We make small motion units and sell them through dealers to builders of assembly machines. They ask for a motorised linear slide with a vacuum pick-up nozzle, to hang on a gantry and set down small parts.

1. Volume is 500 a year, at a middle price. Dealers stock one model for upright and level use.
2. Stroke is 50 mm, with 300 mm/s when carrying a part and a 10 N push. Full speed and full push need not coincide.
3. It lifts 80 g parts with flat tops at least 8 mm across, using -80 kPa through a 6 mm tube. The nozzle must reach 45 mm into a nest 20 mm wide.
4. Customers also bolt their own tools to the moving face: M3 threads on a 20 mm square grid. With the tool included, it carries 0.64 kg upright or 16.5 N level.
5. It returns to a position within ±0.02 mm.
6. It matches gantry plates 30 mm wide. Retracted length is at most 230 mm, height 70 mm and mass 0.6 kg; cables and tube may lie outside the size limits.
7. The plate has six M3 screws, 30 mm apart along and 20 mm across, and two 3 mm dowels, each midway between two screws, on opposite sides.
8. The machine supplies a 24 V closed-loop stepper driver, 1 A a phase, with a 5 V differential encoder input, and a 24 V home input.
9. Duty is 20 picks a minute, 16 hours a day, 250 days a year, for three years, indoors in light dust.
10. The machine's stop cuts the 24 V at any moment. The unit must survive that in every position, fully loaded.
11. Dealers must be able to change the nozzle with one key, grease the drive on the machine, and replace the motor without disturbing the home setting.
12. We have CNC machining, assembly and test benches. Suppliers cover castings, sheet metal, plastics, extrusions, electronics, plating and standard motion parts.

# The design

**What the loads ask for**

The hardest steady case is the 10 N push. Hanging upright with 0.64 kg on it, the moving part weighs about 7.5 N: (0.64 + an estimated 0.125 kg of table, nut and rod) × 9.81. The hardest single event is a power cut in that state, since the load can then fall the whole travel.

Duty is 20 × 60 × 16 × 250 × 3 = 14.4 million picks. Each goes down and up twice, to fetch the part and to set it down, so it can travel 200 mm. That calls for a rolling guide and a rolling screw.

**Fitting the drive into 30 mm**

| Choice | Taken | Alternative | Why the alternative loses |
|---|---|---|---|
| Motor position | In line behind the screw | Folded under the slide | A 28 mm motor under a 63 mm stack makes 91 mm; the limit is 70 |
| Drive | Ball screw, 10 mm lead | Belt, 12 teeth of 2 mm pitch | 10 × 24 / 2π = 38 N mm before losses, and a full step is 0.12 mm |
| Lead | 10 mm | 2 mm | 300 mm/s would need 9,000 rpm |
| Guide | Wide size 7 rail | Narrow size 7 rail | Even its long block has a static moment rating of only about 4.8 N m; a fall with the pick-up head puts an estimated 4 to 4.8 N m on the guide, which leaves no margin |
| Nut to table | Hollow push rod out of the front | Bracket through a slot in the roof | The 14 mm rail occupies the middle of the roof, and a slot lets dust onto the screw |

The tool face becomes a table above the rail. The nozzle rod bolts to it like any other tool. This puts the rod 38.5 mm above the screw, so a 10 N push loads the guide with 0.39 N m. A level 16.5 N load over the front threads, 65.5 mm from the guide's middle, adds 1.08 N m. The guide's static rating is 7.14 N m.

**Torque, speed and resolution**

At 90% efficiency, 10 N needs 10 × 10 / (2π × 0.9) = 17.7 N mm. The 28 mm stepper holds 50 N mm, and I count on half. A 20 mm motor, typically about 20 N mm, leaves no reserve. At 300 mm/s the screw turns at 1,800 rpm.

Set to 2,000 counts a turn, the encoder resolves 0.005 mm. An Oldham coupling rated 0.2 N m takes up 0.1 mm of offset between shaft and screw.

Two 5 × 13 × 4 mm angular contact bearings take thrust both ways. A lock nut clamps their inner rings and a threaded lid their outer rings. A bronze bush steadies the screw's free end inside the push rod.

The push rod is 14.92 mm in diameter and passes a 15.6 mm hole in the end plate without touching, so the rail alone guides the table.

**When the power goes**

The screw runs back under load, so without a brake an upright table falls. Travel is 52 mm between polyurethane rings: the stroke plus 1 mm at each end. The front ring is 5 mm thick and 70 Shore A. Beyond first contact, 2.5 mm of ball track and 2.4 mm of rail remain for its squeeze.

A full-load fall releases up to 7.5 × 0.052 = 0.39 J, and the ring force is estimated at 0.3 to 0.5 kN. At 0.3 kN an evenly springy ring gives way by 2 × 0.39 / 0.3 = 2.6 mm, more than the track and rail left, so its squeeze must be measured and the ring stiffened if it passes 2.4 mm. The guide can then see more than its static moment rating. A brake adds length, mass and cost, but it would protect the guide, and a hand can be under the tool: the motor needs a spring-applied brake that closes when the 24 V goes and holds well over 7.5 × 10 / 2π = 12 N mm. It must fit the 25.4 mm and 0.06 kg still free, and an upright table must rest on its front ring before the motor comes off.

**Holding 80 g by air**

A bare metal tip with a 5 mm pocket would hold π/4 × 5² × 0.08 = 1.57 N. An 80 g part weighs 0.78 N. Ramping to 300 mm/s in 5 mm is 9 m/s² and needs 1.50 N, which is too close. A 5 m/s² ramp needs 1.18 N and takes 9 mm, so that is the setting to recommend. The metal tip would still have a margin of only 1.3, where vacuum grips are usually given 2, and with the slide level its rim would need a friction coefficient of 0.78 / (1.57 − 0.40) = 0.67, too much to count on.

So the nozzle ends in a soft polyurethane lip, 7.4 mm across, that seals on its 6.2 mm bore. It holds π/4 × 6.2² × 0.08 = 2.41 N, a margin of 2.0 at the 5 m/s² ramp; at 9 m/s² it would be 1.6. With the slide level it needs a friction coefficient of 0.78 / (2.41 − 0.40) = 0.39. The lip stands 0.5 mm proud of a metal spigot, which stops a hard push from crushing it. It is glued on and will wear, so it is changed with the nozzle, and its grip with the slide level has to be tested.

The narrowest air passage is the nozzle's 2 mm bore. An O-ring seals the nozzle, and one M2 set screw holds it.

**Making 500 a year**

| Piece | Material | Process |
|---|---|---|
| Body | 6063-T6 | Extruded, sawn, milled, anodised |
| Motor mount, end plate, table, front plate | 6061-T6 | Milled, anodised |
| Rod block | 6061-T6 | Milled, bore reamed, then slit; left bare |
| Push rod | 6061-T6 | Turned, anodised |
| Nozzle | 6061-T6 | Turned, anodised |
| Tip bush | Phosphor bronze | Turned, reamed |
| Bearing lid | 11SMnPb30 steel | Turned, blackened |
| Magnet holder | C360 brass | Turned |
| Rod | 303 stainless | Ground bar, drilled |
| Collar | 303 stainless | Turned |
| Sensor flag | 304 stainless | Laser-cut, blackened |
| Sensor plate | DC01 steel | Laser-cut, tapped, blackened |
| Encoder board | FR4 | Etched, populated |
| Encoder cap | ABS | Injection moulded |

The body's long side rooms can't sensibly be milled from solid. A year needs only 46 m of section, so one press run can serve several years. The motor mount's motor pilot, lid thread and bearing seat are cut in one holding, which keeps them on one axis. The cap needs 1° of draft. Its mould is the hardest tool to justify at this volume.

The main bought parts are the rail and block, ball screw, bearings, coupling, stepper, bumpers, nozzle lip, photo sensor, air fitting, connectors and fasteners.

**Leads and the moving tube**

Only the vacuum tube moves. It rolls in a loop that swings about 20 mm outside the body's left side, looking forward. Four motor leads and eight encoder leads join in one 6 mm cable. The home sensor has its own 3.4 mm cable. The fixed leads bend tighter than three diameters where they enter their sleeves, so they must not be flexed there.

**Assembly and service**

1. The rail is screwed against its shoulder on the body.
2. Bearings, screw, nut and push rod are built onto the motor mount, and the unit slides in from the rear.
3. The motor, with its encoder, engages the coupling and is held by two long screws.
4. The end plate and table follow. The table is run to each end before the front plate is tightened to it, so the push rod settles on the screw's line.
5. The home sensor is set, and then the pick-up head goes on.

A plugged M3 hole in the left wall reaches the bare screw for grease when the table is out. The motor comes off after the encoder cap, leaving the bearings and home sensor in place.

**Check against the brief**

| Need | Verdict |
|---|---|
| 500 a year, middle price | Processes suit the volume; not costed. One model for upright and level use is open until the brake is in it |
| 50 mm stroke | Met: 52 mm of travel less 1 mm at each end |
| 10 N push | Met by calculation, level or pushing down: 17.7 of 25 N mm |
| 300 mm/s with a part | To be tested; heavier tools move more slowly. At this speed four strokes take 4 × (50 / 300 + 0.06) = 0.9 s of the 3 s for each pick |
| 80 g part | Met by calculation with the nozzle down: 2.41 N holds against 1.18 N at a 5 m/s² ramp. With the slide level only friction keeps the part from slipping; that, rough tops and the lip's wear are to be tested |
| 8 mm flat top | Met: the lip is 7.4 mm across and seals on 6.2 mm; its width when pressed is to be checked |
| Nest 20 mm wide, 45 mm deep | Met: nozzle 16.5 mm wide, tip 49.5 mm ahead of the front plate |
| M3 tool grid | Met: six threads, four of them under the pick-up head while it is fitted |
| 0.64 kg upright, 16.5 N level | Upright met by calculation in normal running: 7.5 × 10 / (2π × 0.9) = 13.3 of 25 N mm. Level, the guide's static rating is met, 1.08 + 0.39 = 1.47 of 7.14 N m, with a load centred no further out than the front threads; for its life the load must be centred further in (see three years' duty) |
| ±0.02 mm | To be tested |
| 30 mm width | Met: 30 mm |
| 230 mm length | Open until a brake is chosen: 204.6 mm without it, at the inner end of the stroke, over the cap screws |
| 70 mm height | Met: 63 mm |
| 0.6 kg | Open until the brake is weighed with the slide: 0.54 kg estimated without it |
| Gantry plate pattern | Met: six M3 threads 30 × 20 mm apart, two 3 mm dowel holes midway on opposite sides |
| Driver and home inputs | Met without the brake, which needs a 24 V feed and two more ways in the full drive plug; the home input must accept an NPN sensor |
| Three years' duty | Up to 288 million screw turns; at 10 N the 0.93 kN screw has ample calculated life, (930 / 10)³ = 804,000 million. Missed by the guide if the full level load is centred over the front threads: 1.08 N m acts like about 0.33 kN, so with a load factor of 1.2 it lasts 50 × (1.37 / 0.396)³ = 2,070 km of the 2,880 km needed. Centred over the middle threads, 45.5 mm from the guide's middle, the load gives 0.75 N m, or about 0.28 kN with the same factor, and the guide lasts 50 × (1.37 / 0.28)³ = 5,900 km. The data sheet must set that limit; full load further out needs a longer block and rail. Coupling disc, bush, tube and dust to be tested |
| Survives a power cut | Missed at full tool load: without a brake the machine must hold the table, and the guide and coupling need checking after a fall. With the pick-up head and an 80 g part, nozzle down, the estimate is inside the guide's rating; to be tested |
| Nozzle, grease, motor service | Met if motor and encoder are replaced as one unit and homing uses the sensor without the encoder's index; greasing needs access to the left side |

**Still to be drawn**

The model that follows has no brake yet, and the slide can't be released without one. First a brake has to be found that fits the length and mass still free. Then the motor needs a longer rear shaft to carry it, with the encoder moved behind it, and the drive plug needs its two more ways.

design.py (build123d, millimetres) builds the pieces and their assembly, and ends with product, the parts list, where each made piece names the folder of its shop programs. Its other words: bodies: what moves as one, the first standing still; joins: how the copies of a body hold; joints: a tree, each at 0 in the pose drawn; stops: copies that meet at the end of a range; couples: gears, screws, belts and cables; cables: drawn only; order: each copy with the way it comes from, and how far; show: about six seconds of the product at work; stands: false if it is held, hung or bolted down; mounted: what a wall, door or bench holds; in_place: wound, tied or threaded where it sits; carries: the load of its use; yearly: how many are made in a year; spec: the ratings, loads, sizes and flows of such a product; aside: pushed off its place meanwhile; drives: what moves each axis; tools: tool points with their payload; unit: two parts of one bought reducer or screw. Part 1 of 2:

FILE: design.py
"""Miniature ball-screw slide, 30 mm wide, 50 mm stroke, with a vacuum pick-up rod on its table.

x = 0 is the table's rear end, z = 0 the body's underside; the table runs out toward -x.
"""
import math

from build123d import *


# ---- Axis
STROKE = 50
OVERTRAVEL = 1  # at each end, before the bumper
TRAVEL = STROKE + 2 * OVERTRAVEL
LEAD = 10
AXIS_Z = 14.5  # height of the ball screw
WIDTH = 30
LEAD_IN = 0.3  # chamfer on bores and spigots
PILOT_PLAY = 0.03  # off a spigot
SHAFT_PLAY = 0.02  # off a ground shaft end
RUN_PLAY = 0.08  # off a sliding diameter

# ---- Threads and screws
PITCH = {2: 0.4, 2.5: 0.45, 3: 0.5, 5: 0.8}
CLEAR = {2: 2.4, 2.5: 2.9, 3: 3.4}
HEAD = {2: 3.8, 2.5: 4.5, 3: 5.5}
KEY = {2: 1.5, 2.5: 2, 3: 2.5}
SET_KEY = {2: 0.9, 2.5: 1.3}
LOW_HEAD, LOW_KEY, TABLE_SCREW_L = 2, 2, 5  # DIN 7984 M3
SINK = {2.5: 5, 3: 6}  # counterbores
CSK_D, CSK_KEY = {2: 4.5, 3: 6.72}, {2: 1.3, 3: 2}  # heads of ISO 10642
DOWEL_D, DOWEL_L, PIN_DEPTH = 3, 6, 3.5
CLOCK_PIN_D = 2

# ---- Body: a 6063 extrusion
BODY_X, BODY_L, BODY_H = 0.5, 92.5, 30  # rear face, length, height
BODY_EDGE = 0.5
CAVITY_D = 19
SIDE_ROOM_W, SIDE_ROOM_LOW, SIDE_ROOM_HIGH = 27, 7, 9  # below and above the axis
PORT_RIB_H = 5  # inside the -y wall, for the threads of the service plugs
FLOOR_ROOM_W, FLOOR_WALL = 14, 1.5
ROOF_ROOM_W, ROOF_ROOM_PITCH, ROOF_ROOM_HIGH = 6, 12.5, 13  # each side of the rib under the rail
ROOM_R = 1.5
LAND_D, LAND_AT = 4, 7.5  # a bead on each lower corner, this far beside and below the axis
REAR_SEAT_D, FRONT_SEAT_D = 20, 25
GREASE_X, SERVICE_PLUG_L = -45, 5  # a plugged M3 in the -y wall; the screw lies bare there when the table is out
RAIL_SEAT_Z, RAIL_GROOVE_PLAY = 29, 0.4  # the groove's -y wall is the rail's shoulder
FOOT_X, FOOT_PITCH, FOOT_ACROSS, FOOT_DEPTH = -15, 30, 20, 5  # six M3 for the machine
MOUNT_DEPTH, END_DEPTH = 6.5, 7.5
CLOCK_PIN_Y = 12.2  # above the axis

# ---- Guide: wide miniature rail, size 7 (MGW7C)
RAIL_X, RAIL_L, RAIL_W, RAIL_H = -3.5, 88, 14, 5.2
RAIL_PITCH, RAIL_HOLE, RAIL_SINK = 30, 3.5, 3.2
GUIDE_X = -21.5  # middle of the block
GUIDE_W, GUIDE_H, GUIDE_GAP, GUIDE_L, GUIDE_STEEL_L = 25, 9, 1.9, 31.2, 21
GUIDE_HOLES_X, GUIDE_HOLES_Y, GUIDE_THREAD = 10, 19, 3

# ---- Table
TABLE_L, TABLE_T, TABLE_Z, TABLE_EDGE = 95, 5, 43, 1.3
TABLE_H, CHANNEL_W = 12.5, 26.6  # its skirts cover the guide
GUIDE_SEAT_PLAY = 0.2  # all on the +y side: the -y wall is the shoulder that sets the table parallel to the rail
RELIEF_X, RELIEF_L, RELIEF_W, RELIEF_T = -67.5, 30, 14.6, 2  # lightens the plate ahead of the guide
FRONT_RIB_L, FRONT_RIB_T = 10, 8
REAR_RIB_L, REAR_RIB_T = 4.6, 6
CHANNEL_R = 2
GUIDE_SINK = 2.5  # the screws stop 0.5 above the floor of the block's holes
TOOL_X, TOOL_PITCH = -47, 20  # three pairs of M3 for tooling
TOOL_PIN = (-49.5, 6.3)  # spare dowel hole
YOKE_SCREW_Y, YOKE_SCREW_DOWN, YOKE_THREAD = 5, 4.5, 6.2

# ---- Front plate and end plate
YOKE_W, YOKE_T, YOKE_R, YOKE_POCKET, YOKE_SINK = 27, 9, 10, 6.5, 4.2
YOKE_STEP = 2  # below the table the plate's back is cut away, clear of the end plate
YOKE_DROP = 0.5  # its top lies under the table's face, so that the rod block sits on the table alone
VENT_D = 2.4  # lets the push rod's bore breathe
END_T, END_SPIGOT_L, END_SINK = 4, 1.5, 2.7
END_SCREW_PITCH = 23
END_LIP_D = 15.6  # a gap seal: the rail alone guides the table and its push rod

# ---- End stops
BUMPER_D, BUMPER_BORE, BUMPER_T, BUMPER_BOSS_D = 19.8, 15.2, 2, 15.6  # the rear ring, stretched over a boss; a run into it at full speed squeezes it by 0.4
FRONT_BUMPER_D, FRONT_BUMPER_T = 21, 5
FRONT_BUMPER_SHORE = 70
FRONT_BUMPER_BORE = 15.8  # pressing closes it to 15.58, which leaves 0.6 of play on the anodised push rod
BUMPER_POCKET_D, BUMPER_POCKET_L, BUMPER_ROOM_D = 20.8, 2, 22.5  # outside its pocket the ring has room to bulge
RUN_OUT = 2.5  # of ball track, left beyond the nut when the front bumper is touched

# ---- Motor mount: flange, bearing spigot and sensor shelf
MOUNT_T, SHELF_L, SHELF_Z = 7.5, 19.5, 29
TROUGH_W, TROUGH_Z = 18, 33
SPIGOT_L, SHOULDER_T, SHOULDER_BORE = 19, 1, 10.5
PILOT_DEPTH = 2.5
CHAMBER_D, CHAMBER_L = 16.5, 14.5  # from the motor face
LID_D, LID_PITCH, LID_TAP_L, LID_CORE_L = 16, 0.5, 18.7, 19.5  # a fine thread, whose run-out ends between the lid and the bearing seat
MOUNT_SINK = 2.7  # its own two screws lie under the motor's flange
KEY_HOLE_D = 3  # from the -y side to the set screw of the coupling's front hub

# ---- Ball screw 6 x 10 and its fixed end
SCREW_D = 6
SCREW_COLLAR_D, SCREW_COLLAR_L = 7.4, 1.2
JOURNAL_D, JOURNAL_L, JOURNAL_PITCH = 5, 11, 0.5
DRIVE_END_D, DRIVE_END_L, DRIVE_FLAT = 4, 4.5, 0.4
TIP_D, TIP_L = 4, 3
NUT_D, NUT_L, NUT_NOSE_D, NUT_NOSE_L, NUT_NOSE_PITCH = 14, 23, 12, 8, 1
BEARING_D, BEARING_W, BEARING_INNER_D, BEARING_SHIELD_D = 13, 4, 7.6, 8.2
LOCK_NUT_AF, LOCK_NUT_T = 8, 2.5
LID_L, LID_NOSE_D, LID_NOSE_L, LID_BORE = 4, 12.8, 1, 10.5
LID_PIN_D, LID_PIN_CIRCLE, LID_PIN_DEPTH = 1.2, 12.6, 1.6

# ---- Oldham coupling: it takes up 0.1 of offset between the screw and the motor's shaft
COUPLING_D, COUPLING_L, COUPLING_PLAY = 9.5, 12.7, 0.1
HUB_L, HUB_SCREW_AT = 4.5, 2.5  # the set screw, from the hub's back
TENON_W, TENON_H = 2.5, 1.3

# ---- Push rod
PUSH_D, PUSH_L, PUSH_BORE = 15, 81, 7
PUSH_HEAD_D, PUSH_HEAD_L = 18, 16.5
PUSH_TAP_L, PUSH_CORE_L = 24.5, 26.5
PUSH_SCREW_CIRCLE, PUSH_SCREW_DEPTH = 11, 4.5

# ---- Stepper motor, NEMA 11 face
MOTOR_W, MOTOR_L, MOTOR_CORNER = 28, 28, 1.5
MOTOR_HOLES, MOTOR_PILOT_D, MOTOR_PILOT_L = 23, 22, 2
FRONT_BELL_L, REAR_BELL_L, TIE_SINK = 6, 8.5, 3
SHAFT_D, SHAFT_FRONT, SHAFT_REAR, SHAFT_FLAT = 5, 7, 0, 0.5
ROTOR_D, SLOT_D, POLE_W, COIL_END = 15, 24, 2.6, 2.5
MOTOR_BEARING_D, MOTOR_BEARING_W = 11, 4
BELL_SCREW_L = 23  # the motor's own two screws
SOCKET_X, SOCKET_L, SOCKET_W, SOCKET_H = 30, 6, 11.5, 5.5
PLUG_PITCH, PLUG_PROUD, PLUG_GRIP = 2.3, 1.5, 0.04

# ---- Encoder
CAP_L, CAP_WALL, CAP_R, CAP_DRAFT = 11.8, 1.5, 2.5, 1
CAP_GAP = 0.3  # the rim stays clear of the motor, so that the roof seats on the standoffs
CAP_SCREW_PITCH, CAP_HOLE_D, CAP_THREAD = 17, 2.2, 4
STANDOFF_AF = 4  # M2, male and female
SPACER_L, SPACER_STUD, SPACER_THREAD = 5, 3, 3.5  # the standoff under the board
POST_L, POST_STUD, POST_THREAD = 4, 4, 3  # the standoff over the board
BOARD_W, BOARD_T, BOARD_R = 24.4, 1.6, 8.5  # its sides centre the cap, its corners let the tie screws pass
HOLDER_D, HOLDER_GRIP, MAGNET_SEAT_D = 8, 2.5, 6.1
HOLDER_WEB, HOLDER_VENT_D = 0.5, 3  # the web stops on the shaft's end and carries the magnet
MAGNET_D, MAGNET_T = 6, 2.5
HEADER_Y, HEADER_W, HEADER_T, HEADER_H, HEADER_PITCH = 7.5, 10, 2.9, 4.2, 1  # JST SH, 8 ways
HEADER_PLUG_L = 5
WINDOW_W, WINDOW_H = 12, 4.6

# ---- Home sensor
SENSOR_X, SENSOR_W, SENSOR_HEAD_L, SENSOR_L, SENSOR_STEM_W = 4, 13, 4.5, 9, 4.4
SENSOR_H, SENSOR_EAR_H, SENSOR_DROP = 5.5, 4, 2.2
SENSOR_SLOT_W, SENSOR_SLOT_L = 2.4, 3.4
SENSOR_SCREW_X, SENSOR_SCREW_PITCH = 11, 8.4
PLATE_X, PLATE_L, PLATE_W, PLATE_T, PLATE_R = 8.8, 11, 17.5, 2.5, 1
PLATE_SCREW_X, PLATE_SCREW_PITCH, PLATE_ADJUST = 16, 10.4, 1
FLAG_T, FLAG_W, FLAG_BASE_L, FLAG_TONGUE_W, FLAG_REACH, FLAG_R = 1.2, 24, 4.8, 14, 6.4, 1
FLAG_SCREW_X, FLAG_SCREW_PITCH, FLAG_THREAD = -2.4, 19, 3.6

# ---- Pick-up head
BLOCK_X, BLOCK_L, BLOCK_W, BLOCK_H, BLOCK_EDGE = -81.5, 37, 28, 20, 0.3  # BLOCK_X: its middle
BLOCK_SINK_D, BLOCK_SINK = 6.5, 5
SLIT_W, SLIT_PAST = 1, 7  # clamping slit, past the rod's axis
ROD_X, ROD_D, ROD_L = -52, 10, 86  # ROD_X: its rear end
ROD_BORE, ROD_BORE_L, ROD_SEAT_D, ROD_SEAT_L, PORT_DEPTH = 7.8, 76.5, 8, 6, 6
COLLAR_D, COLLAR_T = 13, 1.2
COLLAR_PLUG_L, COLLAR_BORE = 5, 3
STEM_D, STEM_L, STEM_GROOVE_D, STEM_GROOVE_W = 8, 4.8, 7, 2.2
SEAL_D, SEAL_L = 6.5, 4.3  # stepped down, so that the O-ring passes the set screw's hole untouched
ORING_BORE, ORING_CORD, ORING_GROOVE_W, ORING_AT = 5, 1, 1.4, 8.6
NOZZLE_D, NOZZLE_BARREL_L, NOZZLE_CONE_L, NOZZLE_L = 16.5, 7, 5, 15.5
NOZZLE_NECK_D, NOZZLE_BORE = 8.6, 2
NOZZLE_SCREW_AT, NOZZLE_SCREW_ANGLE = 3.8, 35  # from the rear face; from the top toward -y
NOZZLE_SEAT_L, NOZZLE_SEAL_L, NOZZLE_RECESS_D = 6.3, 10.8, 13.2
SEAL_RAMP_L, SEAL_RAMP_ANGLE = 1.2, 20  # lead-in for the O-ring
LIP_D, LIP_BORE, LIP_L, LIP_PROUD = 7.4, 6.2, 2, 0.5  # soft ring round the tip: 2.41 N at -80 kPa
TUBE_D = 6
PORT_D, FITTING_THREAD_L, FITTING_BORE = 5, 4, 2.5  # M5 pneumatic port
FITTING_NECK_D, FITTING_NECK_L, FITTING_AF, FITTING_HEX_L, FITTING_TURN = 8.5, 4.5, 12, 8.5, 10
FITTING_ROUND_D, FITTING_ROUND_L, FITTING_RIM_D, FITTING_RIM_L = 11.8, 1.6, 10.4, 1.4
RELEASE_W, RELEASE_H, RELEASE_T, RELEASE_GAP = 13, 10.5, 2.2, 0.8
RELEASE_STEM_D, RELEASE_STEM_L, RELEASE_BARB, RELEASE_BARB_L = 8, 4, 0.4, 1

# ---- Harness
JACKET_D, HOME_CABLE_D, MOTOR_WIRE_D, FINE_WIRE_D = 6, 3.4, 1.3, 0.8
BOOT_AT, BOOT_WAY, BOOT_D, BOOT_L = (34.5, -3.5, 46), (-0.45, 0.87, 0.22), 8.5, 16
SLEEVE_AT, SLEEVE_WAY, SLEEVE_D, SLEEVE_L = (17, 7, 47), (-0.08, 0.97, 0.22), 5.6, 19
TAG_AT, TAG_ANGLE, TAG_L, TAG_W, TAG_T = (28, 30.5, 55), 65, 29, 11, 2.4
LABEL_L, LABEL_W, LABEL_T = 26.5, 8, 0.5
TAG_TAB_L, TAG_TAB_W, TAG_TAB_T = 3, 6, 2
SADDLE_X, SADDLE_L, SADDLE_H = 2.5, 11, 2.2
SADDLE_GAP, SADDLE_BAR_W, SADDLE_BAR_T = 3.5, 1.5, 1  # the eye for the tie
STRAP_LOOP_D, STRAP_W, STRAP_T, STRAP_HEAD = 7.4, 2.5, 1, (5, 4.7, 3.6)
DRIVE_PLUG_AT, DRIVE_PLUG = (92, 60, 0), (16, 19, 9)
HOME_PLUG_AT, HOME_PLUG = (92, 42, 0), (13, 8, 6)

# ---- Worked out from the sizes above
BODY_FRONT = BODY_X - BODY_L
REAR_SEAT_L, FRONT_SEAT_L = SPIGOT_L + BUMPER_T, FRONT_BUMPER_T - BUMPER_POCKET_L  # each seat's floor traps a bumper's rim
MOTOR_X = BODY_X + MOUNT_T
MOTOR_REAR = MOTOR_X + MOTOR_L
BEARING_X = BODY_X - SPIGOT_L  # front face of the bearing pair
PAIR_REAR = BEARING_X + 2 * BEARING_W
COUPLING_X = BEARING_X + JOURNAL_L  # the front hub stops on the journal's end
DISC_L = COUPLING_L - 2 * (HUB_L + COUPLING_PLAY)
KEY_X = COUPLING_X + HUB_SCREW_AT
SCREW_THREAD_L = BUMPER_T + NUT_L + TRAVEL + RUN_OUT
NUT_X = BEARING_X - BUMPER_T  # the push rod stands on the rear bumper
BOARD_X = MOTOR_REAR + SPACER_L
SEAL_RAMP = SEAL_RAMP_L * math.tan(math.radians(SEAL_RAMP_ANGLE))
YOKE_KNEE = TABLE_Z - TABLE_H - AXIS_Z  # the skirts' edge, above the axis
ROD_Z = TABLE_Z + BLOCK_H / 2
NOZZLE_X = ROD_X - ROD_L
FLAG_Z = TABLE_Z - REAR_RIB_T - FLAG_T
SENSOR_Z = TROUGH_Z + PLATE_T
FITTING_L = FITTING_NECK_L + FITTING_HEX_L + FITTING_ROUND_L + FITTING_RIM_L
UP, DOWN = (Align.CENTER, Align.CENTER, Align.MIN), (Align.CENTER, Align.CENTER, Align.MAX)


def grid(x, y, along, across):
    """The four corners of a hole pattern about x, y."""
    return [(x + i * along / 2, y + k * across / 2) for i in (-1, 1) for k in (-1, 1)]


def ring(diameter, count, start=90):
    """Holes on a bolt circle."""
    turns = [math.radians(start + k * 360 / count) for k in range(count)]
    return [(diameter / 2 * math.cos(a), diameter / 2 * math.sin(a)) for a in turns]


RAIL_HOLES = [(RAIL_X - RAIL_L / 2 + k * RAIL_PITCH, 0) for k in (-1, 0, 1)]
FOOT_HOLES = [(FOOT_X - k * FOOT_PITCH, s * FOOT_ACROSS / 2) for k in range(3) for s in (-1, 1)]
FOOT_PINS = [(FOOT_X - FOOT_PITCH / 2, FOOT_ACROSS / 2), (FOOT_X - 1.5 * FOOT_PITCH, -FOOT_ACROSS / 2)]
FLANGE_HOLES = grid(0, 0, MOTOR_HOLES, MOTOR_HOLES)
MOUNT_HOLES, TIE_HOLES = FLANGE_HOLES[::3], FLANGE_HOLES[1:3]  # one diagonal holds the mount on the body, the other the motor on the mount
SERVICE_HOLES = [(x, -WIDTH / 2, AXIS_Z) for x in (KEY_X, GREASE_X)]
END_HOLES = grid(0, BODY_H / 2 - AXIS_Z, END_SCREW_PITCH, END_SCREW_PITCH)
GUIDE_HOLES = grid(GUIDE_X, 0, GUIDE_HOLES_X, GUIDE_HOLES_Y)
TOOL_HOLES = [(TOOL_X - k * TOOL_PITCH, s * TOOL_PITCH / 2) for k in range(3) for s in (-1, 1)]
BLOCK_HOLES = TOOL_HOLES[2:]
BLOCK_PINS = [(TOOL_X - 1.5 * TOOL_PITCH, s * TOOL_PITCH / 2) for s in (-1, 1)]
FLAG_HOLES = [(FLAG_SCREW_X, s * FLAG_SCREW_PITCH / 2) for s in (-1, 1)]
YOKE_HOLES = [(s * YOKE_SCREW_Y, TABLE_Z - YOKE_SCREW_DOWN - AXIS_Z) for s in (-1, 1)]
PUSH_HOLES = ring(PUSH_SCREW_CIRCLE, 3)
LID_PINS = ring(LID_PIN_CIRCLE, 2)
PLATE_HOLES = [(PLATE_SCREW_X, s * PLATE_SCREW_PITCH / 2) for s in (-1, 1)]
SENSOR_HOLES = [(SENSOR_SCREW_X, s * SENSOR_SCREW_PITCH / 2) for s in (-1, 1)]
CAP_HOLES = ring(CAP_SCREW_PITCH, 2, 0)


def shifted(points, x):
    """The same holes, measured from a piece's origin at x."""
    return [(u - x, v) for u, v in points]


def core(d):
    """Tap drill."""
    return d - PITCH[d]


def drill_depth(d, thread):
    """A blind hole is drilled two pitches past its thread."""
    return thread + 2 * PITCH[d]


def tapped(d, depth):
    """Cutter for a blind tapped hole that goes down from z = 0."""
    with BuildPart() as hole:
        Cylinder(d / 2, depth, align=DOWN)
        Cylinder(core(d) / 2, drill_depth(d, depth), align=DOWN)
    return hole.part


def rims(part, diameter, z):
    """The circular edges of that diameter at that height."""
    circles = part.edges().filter_by(GeomType.CIRCLE)
    return [e for e in circles if abs(2 * e.radius - diameter) < 1e-4 and abs(e.arc_center.Z - z) < 1e-4]


def mouth(diameter):
    """Cutter for the lead-in chamfer of a bore that goes down from z = 0."""
    with BuildPart() as cone:
        Cone(diameter / 2 - LEAD_IN, diameter / 2 + LEAD_IN, 2 * LEAD_IN, align=DOWN)
    return cone.part


def rearward(x, y=0, z=AXIS_Z):
    """A plane square to the stroke whose normal points to the motor; its y is up."""
    return Plane((x, y, z), x_dir=(0, 1, 0), z_dir=(1, 0, 0))


def forward(x, y=0, z=AXIS_Z):
    """A plane square to the stroke whose normal points to the nozzle; its y is up."""
    return Plane((x, y, z), x_dir=(0, -1, 0), z_dir=(-1, 0, 0))


def sideways(x, y, z):
    """A place whose z points to -y."""
    return Location((x, y, z), (90, 0, 0))


def below(x, y, z):
    """A place whose z points down."""
    return Location((x, y, z), (180, 0, 0))


# ======== Frame
def body_section():
    """The extrusion's section, about the screw's axis. Two ribs and two beads centre the motor mount."""
    with BuildSketch() as section:
        with Locations((0, BODY_H / 2 - AXIS_Z)):
            RectangleRounded(WIDTH, BODY_H, BODY_EDGE)
        with Locations((SIDE_ROOM_W / 4, (SIDE_ROOM_HIGH - SIDE_ROOM_LOW) / 2)):
            RectangleRounded(SIDE_ROOM_W / 2, SIDE_ROOM_HIGH + SIDE_ROOM_LOW, ROOM_R, mode=Mode.SUBTRACT)
        for low, high in ((-SIDE_ROOM_LOW, -PORT_RIB_H / 2), (PORT_RIB_H / 2, SIDE_ROOM_HIGH)):
            with Locations((-SIDE_ROOM_W / 4, (low + high) / 2)):
                RectangleRounded(SIDE_ROOM_W / 2, high - low, ROOM_R, mode=Mode.SUBTRACT)
        with Locations((0, (FLOOR_WALL - AXIS_Z) / 2)):
            RectangleRounded(FLOOR_ROOM_W, AXIS_Z - FLOOR_WALL, ROOM_R, mode=Mode.SUBTRACT)
        with Locations(*[(s * ROOF_ROOM_PITCH / 2, ROOF_ROOM_HIGH / 2) for s in (-1, 1)]):
            RectangleRounded(ROOF_ROOM_W, ROOF_ROOM_HIGH, ROOM_R, mode=Mode.SUBTRACT)
        with Locations(*[(s * LAND_AT, -LAND_AT) for s in (-1, 1)]):
            Circle(LAND_D / 2)
        Circle(CAVITY_D / 2, mode=Mode.SUBTRACT)
    return section.sketch


def make_body():
    """Origin: the rear face, on the underside."""
    section, rear, front = body_section(), rearward(0), forward(-BODY_L)
    with BuildPart() as body:
        with BuildSketch(rear):
            add(section)
        extrude(amount=-BODY_L)
        with Locations((-BODY_L / 2, RAIL_GROOVE_PLAY / 2, RAIL_SEAT_Z)):
            Box(BODY_L, RAIL_W + RAIL_GROOVE_PLAY, BODY_H, align=UP, mode=Mode.SUBTRACT)
        with Locations(*[(x, y, RAIL_SEAT_Z) for x, y in shifted(RAIL_HOLES, BODY_X)]):
            Cylinder(3 / 2, RAIL_SEAT_Z - AXIS_Z, align=DOWN, mode=Mode.SUBTRACT)
        for face, d, length, holes, depth in ((rear, REAR_SEAT_D, REAR_SEAT_L, MOUNT_HOLES, MOUNT_DEPTH), (front, FRONT_SEAT_D, FRONT_SEAT_L, END_HOLES, END_DEPTH)):
            with Locations(face):
                Cylinder(d / 2, length, align=DOWN, mode=Mode.SUBTRACT)
                add(mouth(d), mode=Mode.SUBTRACT)
                with Locations(*holes):
                    add(tapped(2.5, depth), mode=Mode.SUBTRACT)
        with Locations(rear * Pos(0, CLOCK_PIN_Y)):
            Cylinder(CLOCK_PIN_D / 2, PIN_DEPTH, align=DOWN, mode=Mode.SUBTRACT)
        with Locations(*[below(x, y, 0) for x, y in shifted(FOOT_HOLES, BODY_X)]):
            add(tapped(3, FOOT_DEPTH), mode=Mode.SUBTRACT)
        with Locations(*shifted(FOOT_PINS, BODY_X)):
            Cylinder(DOWEL_D / 2, FOOT_DEPTH, align=UP, mode=Mode.SUBTRACT)
        with Locations(*[sideways(x - BODY_X, y, z) for x, y, z in SERVICE_HOLES]):
            CounterSinkHole(3 / 2, CSK_D[3] / 2, WIDTH / 2, counter_sink_angle=90)
    return body.part


def make_motor_mount():
    """Origin: on the axis, in the face that meets the body; z toward the motor."""
    top = TABLE_Z - AXIS_Z
    with BuildPart() as mount:
        with BuildSketch():
            with Locations((0, top - TABLE_Z / 2)):
                Rectangle(WIDTH, TABLE_Z)
        extrude(amount=MOUNT_T)
        with BuildSketch():  # the shelf reaches over the motor
            with Locations((0, top)):
                Rectangle(WIDTH, TABLE_Z - SHELF_Z, align=(Align.CENTER, Align.MAX))
        extrude(amount=SHELF_L)
        chamfer(mount.edges().filter_by(Axis.Z).group_by(Axis.Y)[-1], TABLE_EDGE)
        with BuildSketch():  # the sensor's trough
            with Locations((0, top)):
                Rectangle(TROUGH_W, TABLE_Z - TROUGH_Z, align=(Align.CENTER, Align.MAX))
        extrude(amount=SHELF_L, mode=Mode.SUBTRACT)
        Cylinder((REAR_SEAT_D - PILOT_PLAY) / 2, SPIGOT_L, align=DOWN)
        chamfer(rims(mount, REAR_SEAT_D - PILOT_PLAY, -SPIGOT_L), LEAD_IN)
        Cylinder(BUMPER_BOSS_D / 2, SPIGOT_L + SHOULDER_T, align=DOWN)  # carries the rear bumper
        with Locations((0, 0, MOUNT_T)):
            Hole(SHOULDER_BORE / 2)
            for d, depth in ((BEARING_D, MOUNT_T + SPIGOT_L), (LID_D - LID_PITCH, LID_CORE_L), (LID_D, LID_TAP_L), (CHAMBER_D, CHAMBER_L), (MOTOR_PILOT_D, PILOT_DEPTH)):
                Cylinder(d / 2, depth, align=DOWN, mode=Mode.SUBTRACT)
            with Locations(*TIE_HOLES):
                Cylinder(2.5 / 2, MOUNT_T, align=DOWN, mode=Mode.SUBTRACT)
            with Locations(*MOUNT_HOLES):
                Cylinder(CLEAR[2.5] / 2, MOUNT_T, align=DOWN, mode=Mode.SUBTRACT)
                Cylinder(SINK[2.5] / 2, MOUNT_SINK, align=DOWN, mode=Mode.SUBTRACT)
        chamfer(rims(mount, MOTOR_PILOT_D, MOUNT_T) + rims(mount, BEARING_D, MOUNT_T - LID_CORE_L), LEAD_IN)
        with Locations((0, CLOCK_PIN_Y)):
            Cylinder(CLOCK_PIN_D / 2, PIN_DEPTH, align=UP, mode=Mode.SUBTRACT)
        with BuildSketch(Plane.YZ):
            with Locations((0, KEY_X - BODY_X)):
                Circle(KEY_HOLE_D / 2)
        extrude(amount=-WIDTH / 2, mode=Mode.SUBTRACT)
        with BuildSketch(Plane.XZ.offset(AXIS_Z - TROUGH_Z)):  # M2.5 for the sensor plate
            with Locations(*[(y, x) for x, y in shifted(PLATE_HOLES, BODY_X)]):
                Circle(2.5 / 2)
        extrude(amount=TROUGH_Z - SHELF_Z, mode=Mode.SUBTRACT)
    return mount.part


def make_end_plate():
    """Origin: on the axis, in the face that meets the body; z toward the nozzle."""
    with BuildPart() as plate:
        with BuildSketch():
            with Locations((0, BODY_H / 2 - AXIS_Z)):
                RectangleRounded(WIDTH, BODY_H, BODY_EDGE)
        extrude(amount=END_T)
        Cylinder((FRONT_SEAT_D - PILOT_PLAY) / 2, END_SPIGOT_L, align=DOWN)
        Cylinder(BUMPER_ROOM_D / 2, END_SPIGOT_L, align=DOWN, mode=Mode.SUBTRACT)
        Cylinder(BUMPER_POCKET_D / 2, BUMPER_POCKET_L, align=UP, mode=Mode.SUBTRACT)
        Hole(END_LIP_D / 2)
        chamfer(rims(plate, FRONT_SEAT_D - PILOT_PLAY, -END_SPIGOT_L) + rims(plate, BUMPER_POCKET_D, 0), LEAD_IN)
        with Locations(*[(x, y, END_T) for x, y in END_HOLES]):
            CounterBoreHole(CLEAR[2.5] / 2, SINK[2.5] / 2, END_SINK)
    return plate.part


def sleeve(d, bore, length):
    with BuildPart() as tube:
        Cylinder(d / 2, length, align=UP)
        Hole(bore / 2)
    return tube.part


def make_bumper():
    return sleeve(BUMPER_D, BUMPER_BORE, BUMPER_T)


def make_front_bumper():
    return sleeve(FRONT_BUMPER_D, FRONT_BUMPER_BORE, FRONT_BUMPER_T)


def rail_section(play):
    """The rail with its two ball tracks, grown by the play."""
    with BuildSketch() as section:
        Rectangle(RAIL_W + 2 * play, RAIL_H + play, align=(Align.CENTER, Align.MIN))
        with GridLocations(RAIL_W + 0.6, 1, 2, 1):
            with Locations((0, 0.7 * RAIL_H)):
                Circle(0.9 - play, mode=Mode.SUBTRACT)
    return section.sketch


def make_guide_rail():
    section = rail_section(0)
    with BuildPart() as rail:
        with BuildSketch(Plane.YZ):
            add(section)
        extrude(amount=RAIL_L / 2, both=True)
        with Locations((0, 0, RAIL_H)):
            with GridLocations(RAIL_PITCH, 1, len(RAIL_HOLES), 1):
                CounterBoreHole(RAIL_HOLE / 2, SINK[3] / 2, RAIL_SINK)
    return rail.part


def make_guide_block():
    way = rail_section(0.1)
    with BuildPart() as block:
        with Locations((0, 0, GUIDE_GAP)):
            Box(GUIDE_STEEL_L, GUIDE_W, GUIDE_H - GUIDE_GAP, align=UP)
            Box(GUIDE_L, GUIDE_W - 0.6, GUIDE_H - GUIDE_GAP - 0.4, align=UP)  # return caps and seals
        with BuildSketch(Plane.YZ):
            add(way)
        extrude(amount=GUIDE_L / 2, both=True, mode=Mode.SUBTRACT)
        with Locations(*[(x, y, GUIDE_H) for x, y in shifted(GUIDE_HOLES, GUIDE_X)]):
            Cylinder(3 / 2, GUIDE_THREAD, align=DOWN, mode=Mode.SUBTRACT)
    return block.part


# ======== Screw drive
def make_ball_screw():
    """Origin: the shoulder that meets the bearings; z toward the nozzle."""
    with BuildPart() as screw:
        Cylinder(SCREW_D / 2, SCREW_THREAD_L, align=UP)
        Cylinder(SCREW_COLLAR_D / 2, SCREW_COLLAR_L, align=UP)
        Cylinder((TIP_D - PILOT_PLAY) / 2, SCREW_THREAD_L + TIP_L, align=UP)
        Cylinder(JOURNAL_D / 2, JOURNAL_L, align=DOWN)
        Cylinder((DRIVE_END_D - SHAFT_PLAY) / 2, JOURNAL_L + DRIVE_END_L, align=DOWN)
        chamfer(rims(screw, TIP_D - PILOT_PLAY, SCREW_THREAD_L + TIP_L) + rims(screw, DRIVE_END_D - SHAFT_PLAY, -JOURNAL_L - DRIVE_END_L), LEAD_IN)
        with Locations((DRIVE_END_D - DRIVE_FLAT, 0, -JOURNAL_L - 1)):  # flat for the set screw
            Box(DRIVE_END_D, DRIVE_END_D, DRIVE_END_L, align=DOWN, mode=Mode.SUBTRACT)
    return screw.part


def make_ball_nut():
    """Plain cylindrical nut with a threaded nose. Origin: its rear face; z toward the nozzle."""
    with BuildPart() as nut:
        Cylinder((NUT_D - SHAFT_PLAY) / 2, NUT_L - NUT_NOSE_L, align=UP)
        Cylinder(NUT_NOSE_D / 2, NUT_L, align=UP)
        chamfer(rims(nut, NUT_NOSE_D, NUT_L), 0.6)
        Hole(SCREW_D / 2 + 0.1)
        with Locations(*ring((NUT_D + SCREW_D) / 2, 2)):  # for a pin spanner
            Cylinder(0.8, 2, align=UP, mode=Mode.SUBTRACT)
    return nut.part


def make_tip_bush():
    """Steadies the screw's free end inside the push rod; at the end of the stroke the nut takes over."""
    with BuildPart() as bush:
        Cylinder((PUSH_BORE - RUN_PLAY) / 2, TIP_L, align=UP)
        Hole(TIP_D / 2)
        chamfer(rims(bush, PUSH_BORE - RUN_PLAY, TIP_L), LEAD_IN)
    return bush.part


def make_push_rod():
    """Carries the nut. Origin: the head's rear face; z toward the nozzle."""
    with BuildPart() as rod:
        Cylinder(PUSH_HEAD_D / 2, PUSH_HEAD_L, align=UP)
        Cylinder((PUSH_D - RUN_PLAY) / 2, PUSH_L, align=UP)
        for d, depth in ((PUSH_BORE, PUSH_L), (NUT_NOSE_D - NUT_NOSE_PITCH, PUSH_CORE_L), (NUT_NOSE_D, PUSH_TAP_L), (NUT_D, NUT_L - NUT_NOSE_L)):
            Cylinder(d / 2, depth, align=UP, mode=Mode.SUBTRACT)
        chamfer(rims(rod, NUT_D, 0) + rims(rod, PUSH_HEAD_D, 0) + rims(rod, PUSH_D - RUN_PLAY, PUSH_L), LEAD_IN)
        with Locations(*[(x, y, PUSH_L) for x, y in PUSH_HOLES]):
            add(tapped(2, PUSH_SCREW_DEPTH), mode=Mode.SUBTRACT)
    return rod.part


def make_bearing_inner_ring():
    with BuildPart() as inner:
        Cylinder(BEARING_INNER_D / 2, BEARING_W, align=UP)
        Hole(JOURNAL_D / 2)
    return inner.part


def make_bearing_outer_ring():
    with BuildPart() as outer:
        Cylinder(BEARING_D / 2, BEARING_W, align=UP)
        chamfer(outer.edges().filter_by(GeomType.CIRCLE), 0.2)
        Hole(BEARING_SHIELD_D / 2)
    return outer.part


def make_lock_nut():
    with BuildPart() as nut:
        Cylinder(0.58 * LOCK_NUT_AF, LOCK_NUT_T, align=UP)
        chamfer(nut.edges().filter_by(GeomType.CIRCLE), 0.7)
        with BuildSketch():
            RegularPolygon(LOCK_NUT_AF / 2, 6, major_radius=False)
        extrude(amount=LOCK_NUT_T, mode=Mode.INTERSECT)
        Hole(JOURNAL_D / 2)
    return nut.part


def make_bearing_lid():
    """Ring nut that clamps the outer rings. Origin: the nose that bears on them."""
    with BuildPart() as lid:
        with Locations((0, 0, LID_NOSE_L)):
            Cylinder(LID_D / 2, LID_L - LID_NOSE_L, align=UP)
        chamfer(rims(lid, LID_D, LID_NOSE_L), 0.5)
        Cylinder(LID_NOSE_D / 2, LID_NOSE_L, align=UP)
        Hole(LID_BORE / 2)
        with Locations(*[(x, y, LID_L) for x, y in LID_PINS]):  # for a pin spanner
            Cylinder(LID_PIN_D / 2, LID_PIN_DEPTH, align=DOWN, mode=Mode.SUBTRACT)
    return lid.part


def coupling_hub(bore):
    """Origin: its back; z toward the disc. The tenon runs along x, and the set screw comes from -y."""
    with BuildPart() as hub:
        with Locations((0, 0, HUB_L)):
            Box(COUPLING_D + 1, TENON_W, TENON_H, align=UP)
        chamfer(hub.edges().filter_by(Axis.X).group_by(Axis.Z)[-1], LEAD_IN)
        Cylinder(COUPLING_D / 2, COUPLING_L, align=UP, mode=Mode.INTERSECT)
        Cylinder(COUPLING_D / 2, HUB_L, align=UP)
        Hole(bore / 2)
        chamfer(rims(hub, COUPLING_D, 0), LEAD_IN)
        with BuildSketch(Plane.XZ):
            with Locations((0, HUB_SCREW_AT)):
                Circle(2.5 / 2)
        extrude(amount=COUPLING_D, mode=Mode.SUBTRACT)
    return hub.part


def make_coupling_front_hub():
    return coupling_hub(DRIVE_END_D)


def make_coupling_rear_hub():
    return coupling_hub(SHAFT_D)


def make_coupling_disc():
    """Its two slots stand crosswise, and slide on the tenons without backlash."""
    with BuildPart() as disc:
        Cylinder(COUPLING_D / 2, DISC_L, align=UP)
        Box(TENON_W, COUPLING_D + 1, TENON_H, align=UP, mode=Mode.SUBTRACT)
        with Locations((0, 0, DISC_L)):
            Box(COUPLING_D + 1, TENON_W, TENON_H, align=DOWN, mode=Mode.SUBTRACT)
    return disc.part


# ======== Motor, bought as one unit. Origin: the flange's face; z toward the encoder
def motor_slice(start, length, bell_screw_d=2.7):
    with BuildPart() as part:
        with Locations((0, 0, start)):
            Box(MOTOR_W, MOTOR_W, length, align=UP)
        chamfer(part.edges().filter_by(Axis.Z), MOTOR_CORNER)
        with Locations(*TIE_HOLES):
            Hole(2.7 / 2, 2 * MOTOR_L)
        with Locations(*MOUNT_HOLES):
            Hole(bell_screw_d / 2, 2 * MOTOR_L)
    return part.part


STACK_L = MOTOR_L - FRONT_BELL_L - REAR_BELL_L
MOTOR_BEARINGS = (-1, MOTOR_L - REAR_BELL_L + 1)


def make_motor_front_bell():
    with BuildPart() as bell:
        add(motor_slice(0, FRONT_BELL_L, 2.5))
        Cylinder((MOTOR_PILOT_D - PILOT_PLAY) / 2, MOTOR_PILOT_L, align=DOWN)
        chamfer(rims(bell, MOTOR_PILOT_D - PILOT_PLAY, -MOTOR_PILOT_L), LEAD_IN)
        with Locations((0, 0, FRONT_BELL_L)):
            CounterBoreHole(SHAFT_D / 2 + 1, SLOT_D / 2, COIL_END + 0.5)
            Hole(MOTOR_BEARING_D / 2, FRONT_BELL_L - MOTOR_BEARINGS[0])
    return bell.part


def make_motor_stator():
    with BuildPart() as stator:
        add(motor_slice(FRONT_BELL_L, STACK_L))
        with BuildSketch(Plane.XY.offset(FRONT_BELL_L)):  # eight poles with their shoes
            Circle(SLOT_D / 2)
            with PolarLocations(0, 4, angular_range=180):
                Rectangle(SLOT_D, POLE_W, mode=Mode.SUBTRACT)
            Circle(ROTOR_D / 2 + 1, mode=Mode.SUBTRACT)
            with PolarLocations(0, 4, 22.5, 180):
                Rectangle(ROTOR_D + 3, 1.2)
            Circle(ROTOR_D / 2 + 0.1)
        extrude(amount=STACK_L, mode=Mode.SUBTRACT)
    return stator.part


def make_motor_windings():
    with BuildPart() as coils:
        with PolarLocations(ROTOR_D / 2 + 2.5, 8):
            with Locations((0, 0, FRONT_BELL_L + STACK_L / 2)):
                Box(2.6, POLE_W + 4, STACK_L + 2 * COIL_END)
                Box(2.6, POLE_W, STACK_L, mode=Mode.SUBTRACT)
        with BuildSketch(Plane.XY.offset(FRONT_BELL_L + STACK_L + 1)):  # the links between the coils
            Circle(ROTOR_D / 2 + 3)
            Circle(ROTOR_D / 2 + 2, mode=Mode.SUBTRACT)
        extrude(amount=1)
    return coils.part


def make_motor_rear_bell():
    start = MOTOR_L - REAR_BELL_L
    with BuildPart() as bell:
        add(motor_slice(start, REAR_BELL_L))
        with Locations(below(0, 0, start)):
            CounterBoreHole(HOLDER_D / 2 + 0.5, SLOT_D / 2, COIL_END + 0.5)
            Hole(MOTOR_BEARING_D / 2, MOTOR_BEARINGS[1] + MOTOR_BEARING_W - start)
        with BuildSketch(Plane.XY.offset(MOTOR_L)):  # the screws' heads lie in the corners
            with Locations(*grid(0, 0, MOTOR_W, MOTOR_W)):
                RectangleRounded(2 * SINK[2.5], 2 * SINK[2.5], 2.4)
        extrude(amount=-TIE_SINK, mode=Mode.SUBTRACT)
        with Locations(*[(x, y, MOTOR_L) for x, y in CAP_HOLES]):
            Hole(2 / 2, CAP_THREAD)
    return bell.part


def make_motor_bearing():
    with BuildPart() as bearing:
        Cylinder(MOTOR_BEARING_D / 2, MOTOR_BEARING_W, align=UP)
        Hole(SHAFT_D / 2 + 0.05)
    return bearing.part


def make_motor_rotor():
    with BuildPart() as rotor:
        with Locations((0, 0, -SHAFT_FRONT)):
            Cylinder((SHAFT_D - SHAFT_PLAY) / 2, SHAFT_FRONT + MOTOR_L + SHAFT_REAR, align=UP)
        chamfer(rotor.edges().filter_by(GeomType.CIRCLE), LEAD_IN)
        with Locations((0, 0, FRONT_BELL_L)):  # two toothed cups with the magnet between them
            Cylinder(ROTOR_D / 2 - 1, STACK_L, align=UP)
            with Locations((0, 0, 0), (0, 0, STACK_L / 2 + 1)):
                Cylinder(ROTOR_D / 2, STACK_L / 2 - 1, align=UP)
        with Locations((0, SHAFT_FLAT - SHAFT_D, -MOTOR_PILOT_L - 0.5)):
            Box(SHAFT_D, SHAFT_D, SHAFT_FRONT, align=DOWN, mode=Mode.SUBTRACT)
    return rotor.part


def header(length, width, height, wall):
    """A shrouded pin header, with a slot that keys its plug."""
    with BuildPart() as shroud:
        Box(length, width, height, align=UP)
        with Locations((0, 0, 1)):
            Box(length - 2 * wall, width - 2 * wall, height, align=UP, mode=Mode.SUBTRACT)
            with Locations((width / 2, width / 2)):
                Box(1.2, width, height, align=UP, mode=Mode.SUBTRACT)
    return shroud.part


def header_plug(length, width, height, wall):
    """The crimp housing that fills such a header; it stands on the header's floor."""
    with BuildPart() as plug:
        Box(length - 2 * wall + PLUG_GRIP, width - 2 * wall + PLUG_GRIP, height, align=UP)
        with Locations((width / 2, width / 4)):
            Box(1.1, width / 2, height, align=UP)
    return plug.part


def make_motor_socket():
    return header(SOCKET_W, SOCKET_L, SOCKET_H, 0.7)


def make_motor_plug():
    return header_plug(SOCKET_W, SOCKET_L, SOCKET_H - 1 + PLUG_PROUD, 0.7)


# ======== Encoder
def make_magnet_holder():
    """Origin: the end that goes on the motor's rear shaft."""
    with BuildPart() as holder:
        Cylinder(HOLDER_D / 2, HOLDER_GRIP + HOLDER_WEB + MAGNET_T, align=UP)
        Hole(HOLDER_VENT_D / 2)
        Cylinder(SHAFT_D / 2, HOLDER_GRIP, align=UP, mode=Mode.SUBTRACT)
        with Locations((0, 0, HOLDER_GRIP + HOLDER_WEB)):
            Cylinder(MAGNET_SEAT_D / 2, MAGNET_T, align=UP, mode=Mode.SUBTRACT)
        chamfer(rims(holder, SHAFT_D, 0), LEAD_IN)
    return holder.part


def make_magnet():
    with BuildPart() as magnet:
        Cylinder(MAGNET_D / 2, MAGNET_T, align=UP)
        chamfer(magnet.edges().filter_by(GeomType.CIRCLE), 0.15)
    return magnet.part


def standoff(length, stud, depth):
    """Hexagon standoff M2. Origin: the face that seats; its stud points to -z."""
    with BuildPart() as post:
        Cylinder(0.59 * STANDOFF_AF, length, align=UP)
        chamfer(post.edges().filter_by(GeomType.CIRCLE), LEAD_IN)
        with BuildSketch():
            RegularPolygon(STANDOFF_AF / 2, 6, major_radius=False, rotation=30)
        extrude(amount=length, mode=Mode.INTERSECT)
        Cylinder(2 / 2, stud, align=DOWN)
        chamfer(rims(post, 2, -stud), 0.2)
        with Locations((0, 0, length)):
            Cylinder(2 / 2, depth, align=DOWN, mode=Mode.SUBTRACT)
    return post.part


def make_board_spacer():
    return standoff(SPACER_L, SPACER_STUD, SPACER_THREAD)


def make_board_post():
    """Clamps the board on its spacer, and carries the cap."""
    return standoff(POST_L, POST_STUD, POST_THREAD)


def make_encoder_board():
    """The angle sensor is on the underside, on the axis; the line driver, the socket and the programming pads are on top."""
    with BuildPart() as board:
        with BuildSketch():
            RectangleRounded(BOARD_W, BOARD_W, BOARD_R)
            with Locations(*CAP_HOLES):
                Circle(CAP_HOLE_D / 2, mode=Mode.SUBTRACT)
        extrude(amount=BOARD_T)
    return board.part


def make_encoder_socket():
    return header(HEADER_W, HEADER_T, HEADER_H, 0.5)


def make_encoder_plug():
    return header_plug(HEADER_W, HEADER_T, HEADER_PLUG_L, 0.5)


def cap_outside():
    with BuildPart() as outside:
        with BuildSketch():
            RectangleRounded(MOTOR_W, MOTOR_W, CAP_R)
        extrude(amount=CAP_L, taper=CAP_DRAFT)
        fillet(outside.edges().group_by(Axis.Z)[-1], 1)
    return outside.part


def make_encoder_cap():
    """Origin: the middle of the rim. It comes off without loosening the board."""
    roof = CAP_L - CAP_WALL
    with BuildPart() as cap:
        add(cap_outside())
        with BuildSketch():
            RectangleRounded(MOTOR_W - 2 * CAP_WALL, MOTOR_W - 2 * CAP_WALL, CAP_R - 1)
        extrude(amount=roof, taper=CAP_DRAFT, mode=Mode.SUBTRACT)
        fillet(cap.edges().filter_by_position(Axis.Z, roof - 0.01, roof + 0.01), CAP_WALL / 3)
        with BuildSketch():
            with Locations(*CAP_HOLES):
                Circle(CLEAR[2] / 2)
            with Locations((0, HEADER_Y)):
                RectangleRounded(WINDOW_W, WINDOW_H, 0.6)
        extrude(amount=CAP_L, mode=Mode.SUBTRACT)
    return cap.part


# ======== Table
TABLE_POCKETS = [  # thickness left, from x, to x, middle in y, width
    (FRONT_RIB_T, -TABLE_L - 2 * CHANNEL_R, 2 * CHANNEL_R, 0, CHANNEL_W),
    (REAR_RIB_T, FRONT_RIB_L - TABLE_L, 2 * CHANNEL_R, 0, CHANNEL_W),
    (TABLE_T, FRONT_RIB_L - TABLE_L, -REAR_RIB_L, GUIDE_SEAT_PLAY / 2, GUIDE_W + GUIDE_SEAT_PLAY),
    (RELIEF_T, RELIEF_X - RELIEF_L / 2, RELIEF_X + RELIEF_L / 2, 0, RELIEF_W),
]


def make_table():
    """Origin: the rear end, on the top face."""
    with BuildPart() as table:
        Box(TABLE_L, WIDTH, TABLE_H, align=(Align.MAX, Align.CENTER, Align.MAX))
        chamfer(table.edges().filter_by(Axis.X).group_by(Axis.Z)[-1], TABLE_EDGE)
        for thick, x0, x1, y, width in TABLE_POCKETS:
            with BuildSketch(Plane.XY.offset(-thick)):
                with Locations(((x0 + x1) / 2, y)):
                    RectangleRounded(x1 - x0, width, CHANNEL_R)
            extrude(amount=-TABLE_H, mode=Mode.SUBTRACT)
        with Locations(*GUIDE_HOLES):
            CounterBoreHole(CLEAR[3] / 2, SINK[3] / 2, GUIDE_SINK)
        with Locations(*TOOL_HOLES):
            Hole(3 / 2)
        with Locations(TOOL_PIN):
            Hole(DOWEL_D / 2)
        with Locations(*BLOCK_PINS):
            Hole(DOWEL_D / 2, PIN_DEPTH)
        with Locations(*[below(x, y, -REAR_RIB_T) for x, y in FLAG_HOLES]):
            add(tapped(2, FLAG_THREAD), mode=Mode.SUBTRACT)
        with Locations(*[forward(-TABLE_L, y, -YOKE_SCREW_DOWN) for y, _ in YOKE_HOLES]):
            add(tapped(3, YOKE_THREAD), mode=Mode.SUBTRACT)
    return table.part


def yoke_outline():
    """The front plate's corners on one side, from the top down to where it runs into the round end."""
    half, top = YOKE_W / 2, TABLE_Z - YOKE_DROP - AXIS_Z
    turn = math.atan2(YOKE_KNEE, half) - math.acos(YOKE_R / math.hypot(half, YOKE_KNEE))
    return [(half - TABLE_EDGE, top), (half, top - TABLE_EDGE), (half, YOKE_KNEE), (YOKE_R * math.cos(turn), YOKE_R * math.sin(turn))]


def make_front_plate():
    """Ties the push rod to the table. Origin: on the axis, in the face that meets the table; z toward the nozzle."""
    side = yoke_outline()
    with BuildPart() as plate:
        with BuildSketch():
            Polygon(*side[::-1], *[(-x, y) for x, y in side], align=None)
            Circle(YOKE_R)
        extrude(amount=YOKE_T)
        with Locations((0, YOKE_KNEE)):
            Box(WIDTH, YOKE_KNEE + YOKE_R + 1, YOKE_STEP, align=(Align.CENTER, Align.MAX, Align.MIN), mode=Mode.SUBTRACT)
        Cylinder(PUSH_D / 2, YOKE_POCKET, align=UP, mode=Mode.SUBTRACT)
        chamfer(rims(plate, PUSH_D, YOKE_STEP), LEAD_IN)
        Hole(VENT_D / 2)
        with Locations(*[(x, y, YOKE_T) for x, y in YOKE_HOLES]):
            CounterBoreHole(CLEAR[3] / 2, SINK[3] / 2, YOKE_SINK)
        with Locations(*[(x, y, YOKE_T) for x, y in PUSH_HOLES]):
            CounterSinkHole(CLEAR[2] / 2, CSK_D[2] / 2, counter_sink_angle=90)
    return plate.part


# ======== Home sensor
def flag_outline():
    """One side of the flag, from its base to the tongue's tip."""
    return [(-FLAG_BASE_L, FLAG_W / 2), (0, FLAG_W / 2), (0, FLAG_TONGUE_W / 2), (FLAG_REACH, FLAG_TONGUE_W / 2)]


def make_sensor_flag():
    side = flag_outline()
    with BuildPart() as flag:
        with BuildSketch() as blank:
            Polygon(*[(x, -y) for x, y in side], *side[::-1], align=None)
            fillet(blank.vertices().group_by(Axis.X)[-1], FLAG_R)
            with Locations(*FLAG_HOLES):
                Circle(CAP_HOLE_D / 2, mode=Mode.SUBTRACT)
        extrude(amount=FLAG_T)
    return flag.part


def make_sensor_plate():
    """Origin: the front edge, on the underside. Its slots set the home point, half their length either way."""
    with BuildPart() as plate:
        with BuildSketch():
            RectangleRounded(PLATE_L, PLATE_W, PLATE_R, align=(Align.MIN, Align.CENTER))
            with Locations(*shifted(PLATE_HOLES, PLATE_X)):
                SlotCenterToCenter(PLATE_ADJUST, CLEAR[2.5], mode=Mode.SUBTRACT)
            with Locations(*shifted(SENSOR_HOLES, PLATE_X)):
                Circle(2 / 2, mode=Mode.SUBTRACT)
        extrude(amount=PLATE_T)
    return plate.part


def make_home_sensor():
    """Slotted photo sensor. Origin: the fork's front, level with its seat."""
    start = (Align.MIN, Align.CENTER, Align.MIN)
    with BuildPart() as sensor:
        with Locations((0, 0, -SENSOR_DROP)):
            Box(SENSOR_HEAD_L, SENSOR_W, SENSOR_H + SENSOR_DROP, align=start)
        fillet(sensor.edges().filter_by(Axis.Z).group_by(Axis.X)[0], 0.8)
        Box(SENSOR_L, SENSOR_STEM_W, SENSOR_H, align=start)
        with Locations(*shifted(SENSOR_HOLES, SENSOR_X)):
            Cylinder((SENSOR_W - SENSOR_SCREW_PITCH) / 2 - 0.1, SENSOR_EAR_H, align=UP)
        with Locations((SENSOR_HEAD_L, 0, 0)):
            Box(SENSOR_SCREW_X - SENSOR_X - SENSOR_HEAD_L, SENSOR_W - 0.4, SENSOR_EAR_H, align=start)
        with Locations(*shifted(SENSOR_HOLES, SENSOR_X)):
            Hole(CAP_HOLE_D / 2)
        with Locations((0, 0, FLAG_Z + (FLAG_T - SENSOR_SLOT_W) / 2 - SENSOR_Z)):
            Box(SENSOR_SLOT_L, SENSOR_W, SENSOR_SLOT_W, align=start, mode=Mode.SUBTRACT)
    return sensor.part

# ======== Pick-up head
def make_rod_block():
    """Origin: the middle of the underside. The two screws across the slit clamp the rod."""
    with BuildPart() as block:
        Box(BLOCK_L, BLOCK_W, BLOCK_H, align=UP)
        chamfer(block.edges().group_by(Axis.Z)[-1], BLOCK_EDGE)
        with BuildSketch(Plane.YZ):
            with Locations((0, BLOCK_H / 2)):
                Circle(ROD_D / 2)
                with Locations((-SLIT_PAST, 0)):
                    Rectangle(BLOCK_W, SLIT_W, align=(Align.MIN, Align.CENTER))
        extrude(amount=BLOCK_L / 2, both=True, mode=Mode.SUBTRACT)
        with Locations(forward(-BLOCK_L / 2, 0, BLOCK_H / 2)):
            add(mouth(ROD_D), mode=Mode.SUBTRACT)
        with Locations(*[(x, y, BLOCK_H) for x, y in shifted(BLOCK_HOLES, BLOCK_X)]):
            CounterBoreHole(CLEAR[3] / 2, BLOCK_SINK_D / 2, BLOCK_SINK)
        with Locations(*shifted(BLOCK_PINS, BLOCK_X)):
            Cylinder(DOWEL_D / 2, PIN_DEPTH, align=UP, mode=Mode.SUBTRACT)
    return block.part


def make_rod():
    """Origin: the rear end, with the air port; z toward the nozzle."""
    with BuildPart() as rod:
        Cylinder(ROD_D / 2, ROD_L, align=UP)
        Hole(core(PORT_D) / 2)
        Cylinder(PORT_D / 2, PORT_DEPTH, align=UP, mode=Mode.SUBTRACT)
        with Locations((0, 0, ROD_L)):
            CounterBoreHole(ROD_BORE / 2, ROD_SEAT_D / 2, ROD_SEAT_L, ROD_BORE_L)
        chamfer(rims(rod, ROD_D, 0) + rims(rod, ROD_SEAT_D, ROD_L), LEAD_IN)
    return rod.part


def make_collar():
    """Carries the nozzle; retaining compound holds and seals it in the rod. Origin: the face that meets the rod; z toward the nozzle."""
    plug, stem, nose = (d - PILOT_PLAY for d in (ROD_SEAT_D, STEM_D, SEAL_D))
    with BuildPart() as collar:
        Cylinder(COLLAR_D / 2, COLLAR_T, align=UP)
        Cylinder(plug / 2, COLLAR_PLUG_L, align=DOWN)
        Cylinder(stem / 2, COLLAR_T + STEM_L, align=UP)
        Cylinder(nose / 2, COLLAR_T + STEM_L + SEAL_L, align=UP)
        chamfer(rims(collar, plug, -COLLAR_PLUG_L) + rims(collar, stem, COLLAR_T + STEM_L) + rims(collar, nose, COLLAR_T + STEM_L + SEAL_L), LEAD_IN)
        for at, d, w in ((NOZZLE_SCREW_AT, STEM_GROOVE_D, STEM_GROOVE_W), (ORING_AT, ORING_BORE, ORING_GROOVE_W)):
            with BuildSketch(Plane.XY.offset(at)):
                Circle(STEM_D)
                Circle(d / 2, mode=Mode.SUBTRACT)
            extrude(amount=w / 2, both=True, mode=Mode.SUBTRACT)
        Hole(COLLAR_BORE / 2)
    return collar.part


def make_o_ring():
    with BuildPart() as seal:
        Torus((ORING_BORE + ORING_CORD) / 2, ORING_CORD / 2)
    return seal.part


NOZZLE_SCREW_WAY = (math.sin(math.radians(NOZZLE_SCREW_ANGLE)), math.cos(math.radians(NOZZLE_SCREW_ANGLE)), 0)
NOZZLE_SCREW_PLANE = Plane((0, 0, NOZZLE_SCREW_AT), z_dir=NOZZLE_SCREW_WAY)


def make_nozzle():
    """Origin: the rear face; z toward the tip. A spigot carries the soft lip."""
    seat, end, spigot = NOZZLE_L - LIP_L, NOZZLE_L - LIP_PROUD, (LIP_BORE - PILOT_PLAY) / 2
    with BuildPart() as nozzle:
        with BuildSketch(Plane.XZ):
            Polygon((0, 0), (NOZZLE_D / 2, 0), (NOZZLE_D / 2, NOZZLE_BARREL_L), (NOZZLE_NECK_D / 2, NOZZLE_BARREL_L + NOZZLE_CONE_L), (LIP_D / 2, seat), (spigot, seat), (spigot, end), (0, end), align=None)
        revolve(axis=Axis.Z)
        Hole(NOZZLE_BORE / 2)
        Cylinder(SEAL_D / 2, NOZZLE_SEAL_L, align=UP, mode=Mode.SUBTRACT)
        Cylinder(STEM_D / 2, NOZZLE_SEAT_L, align=UP, mode=Mode.SUBTRACT)
        Cylinder(NOZZLE_RECESS_D / 2, COLLAR_T, align=UP, mode=Mode.SUBTRACT)
        chamfer(rims(nozzle, NOZZLE_D, 0) + rims(nozzle, STEM_D, COLLAR_T), LEAD_IN)
        with Locations((0, 0, NOZZLE_SEAT_L)):
            Cone(SEAL_D / 2 + SEAL_RAMP, SEAL_D / 2, SEAL_RAMP_L, align=UP, mode=Mode.SUBTRACT)
        with BuildSketch(NOZZLE_SCREW_PLANE):
            Circle(2 / 2)
        extrude(amount=NOZZLE_D, mode=Mode.SUBTRACT)
    return nozzle.part


def make_nozzle_lip():
    """Origin: the face that seats on the nozzle's shoulder; z toward the part."""
    return sleeve(LIP_D, LIP_BORE, LIP_L)
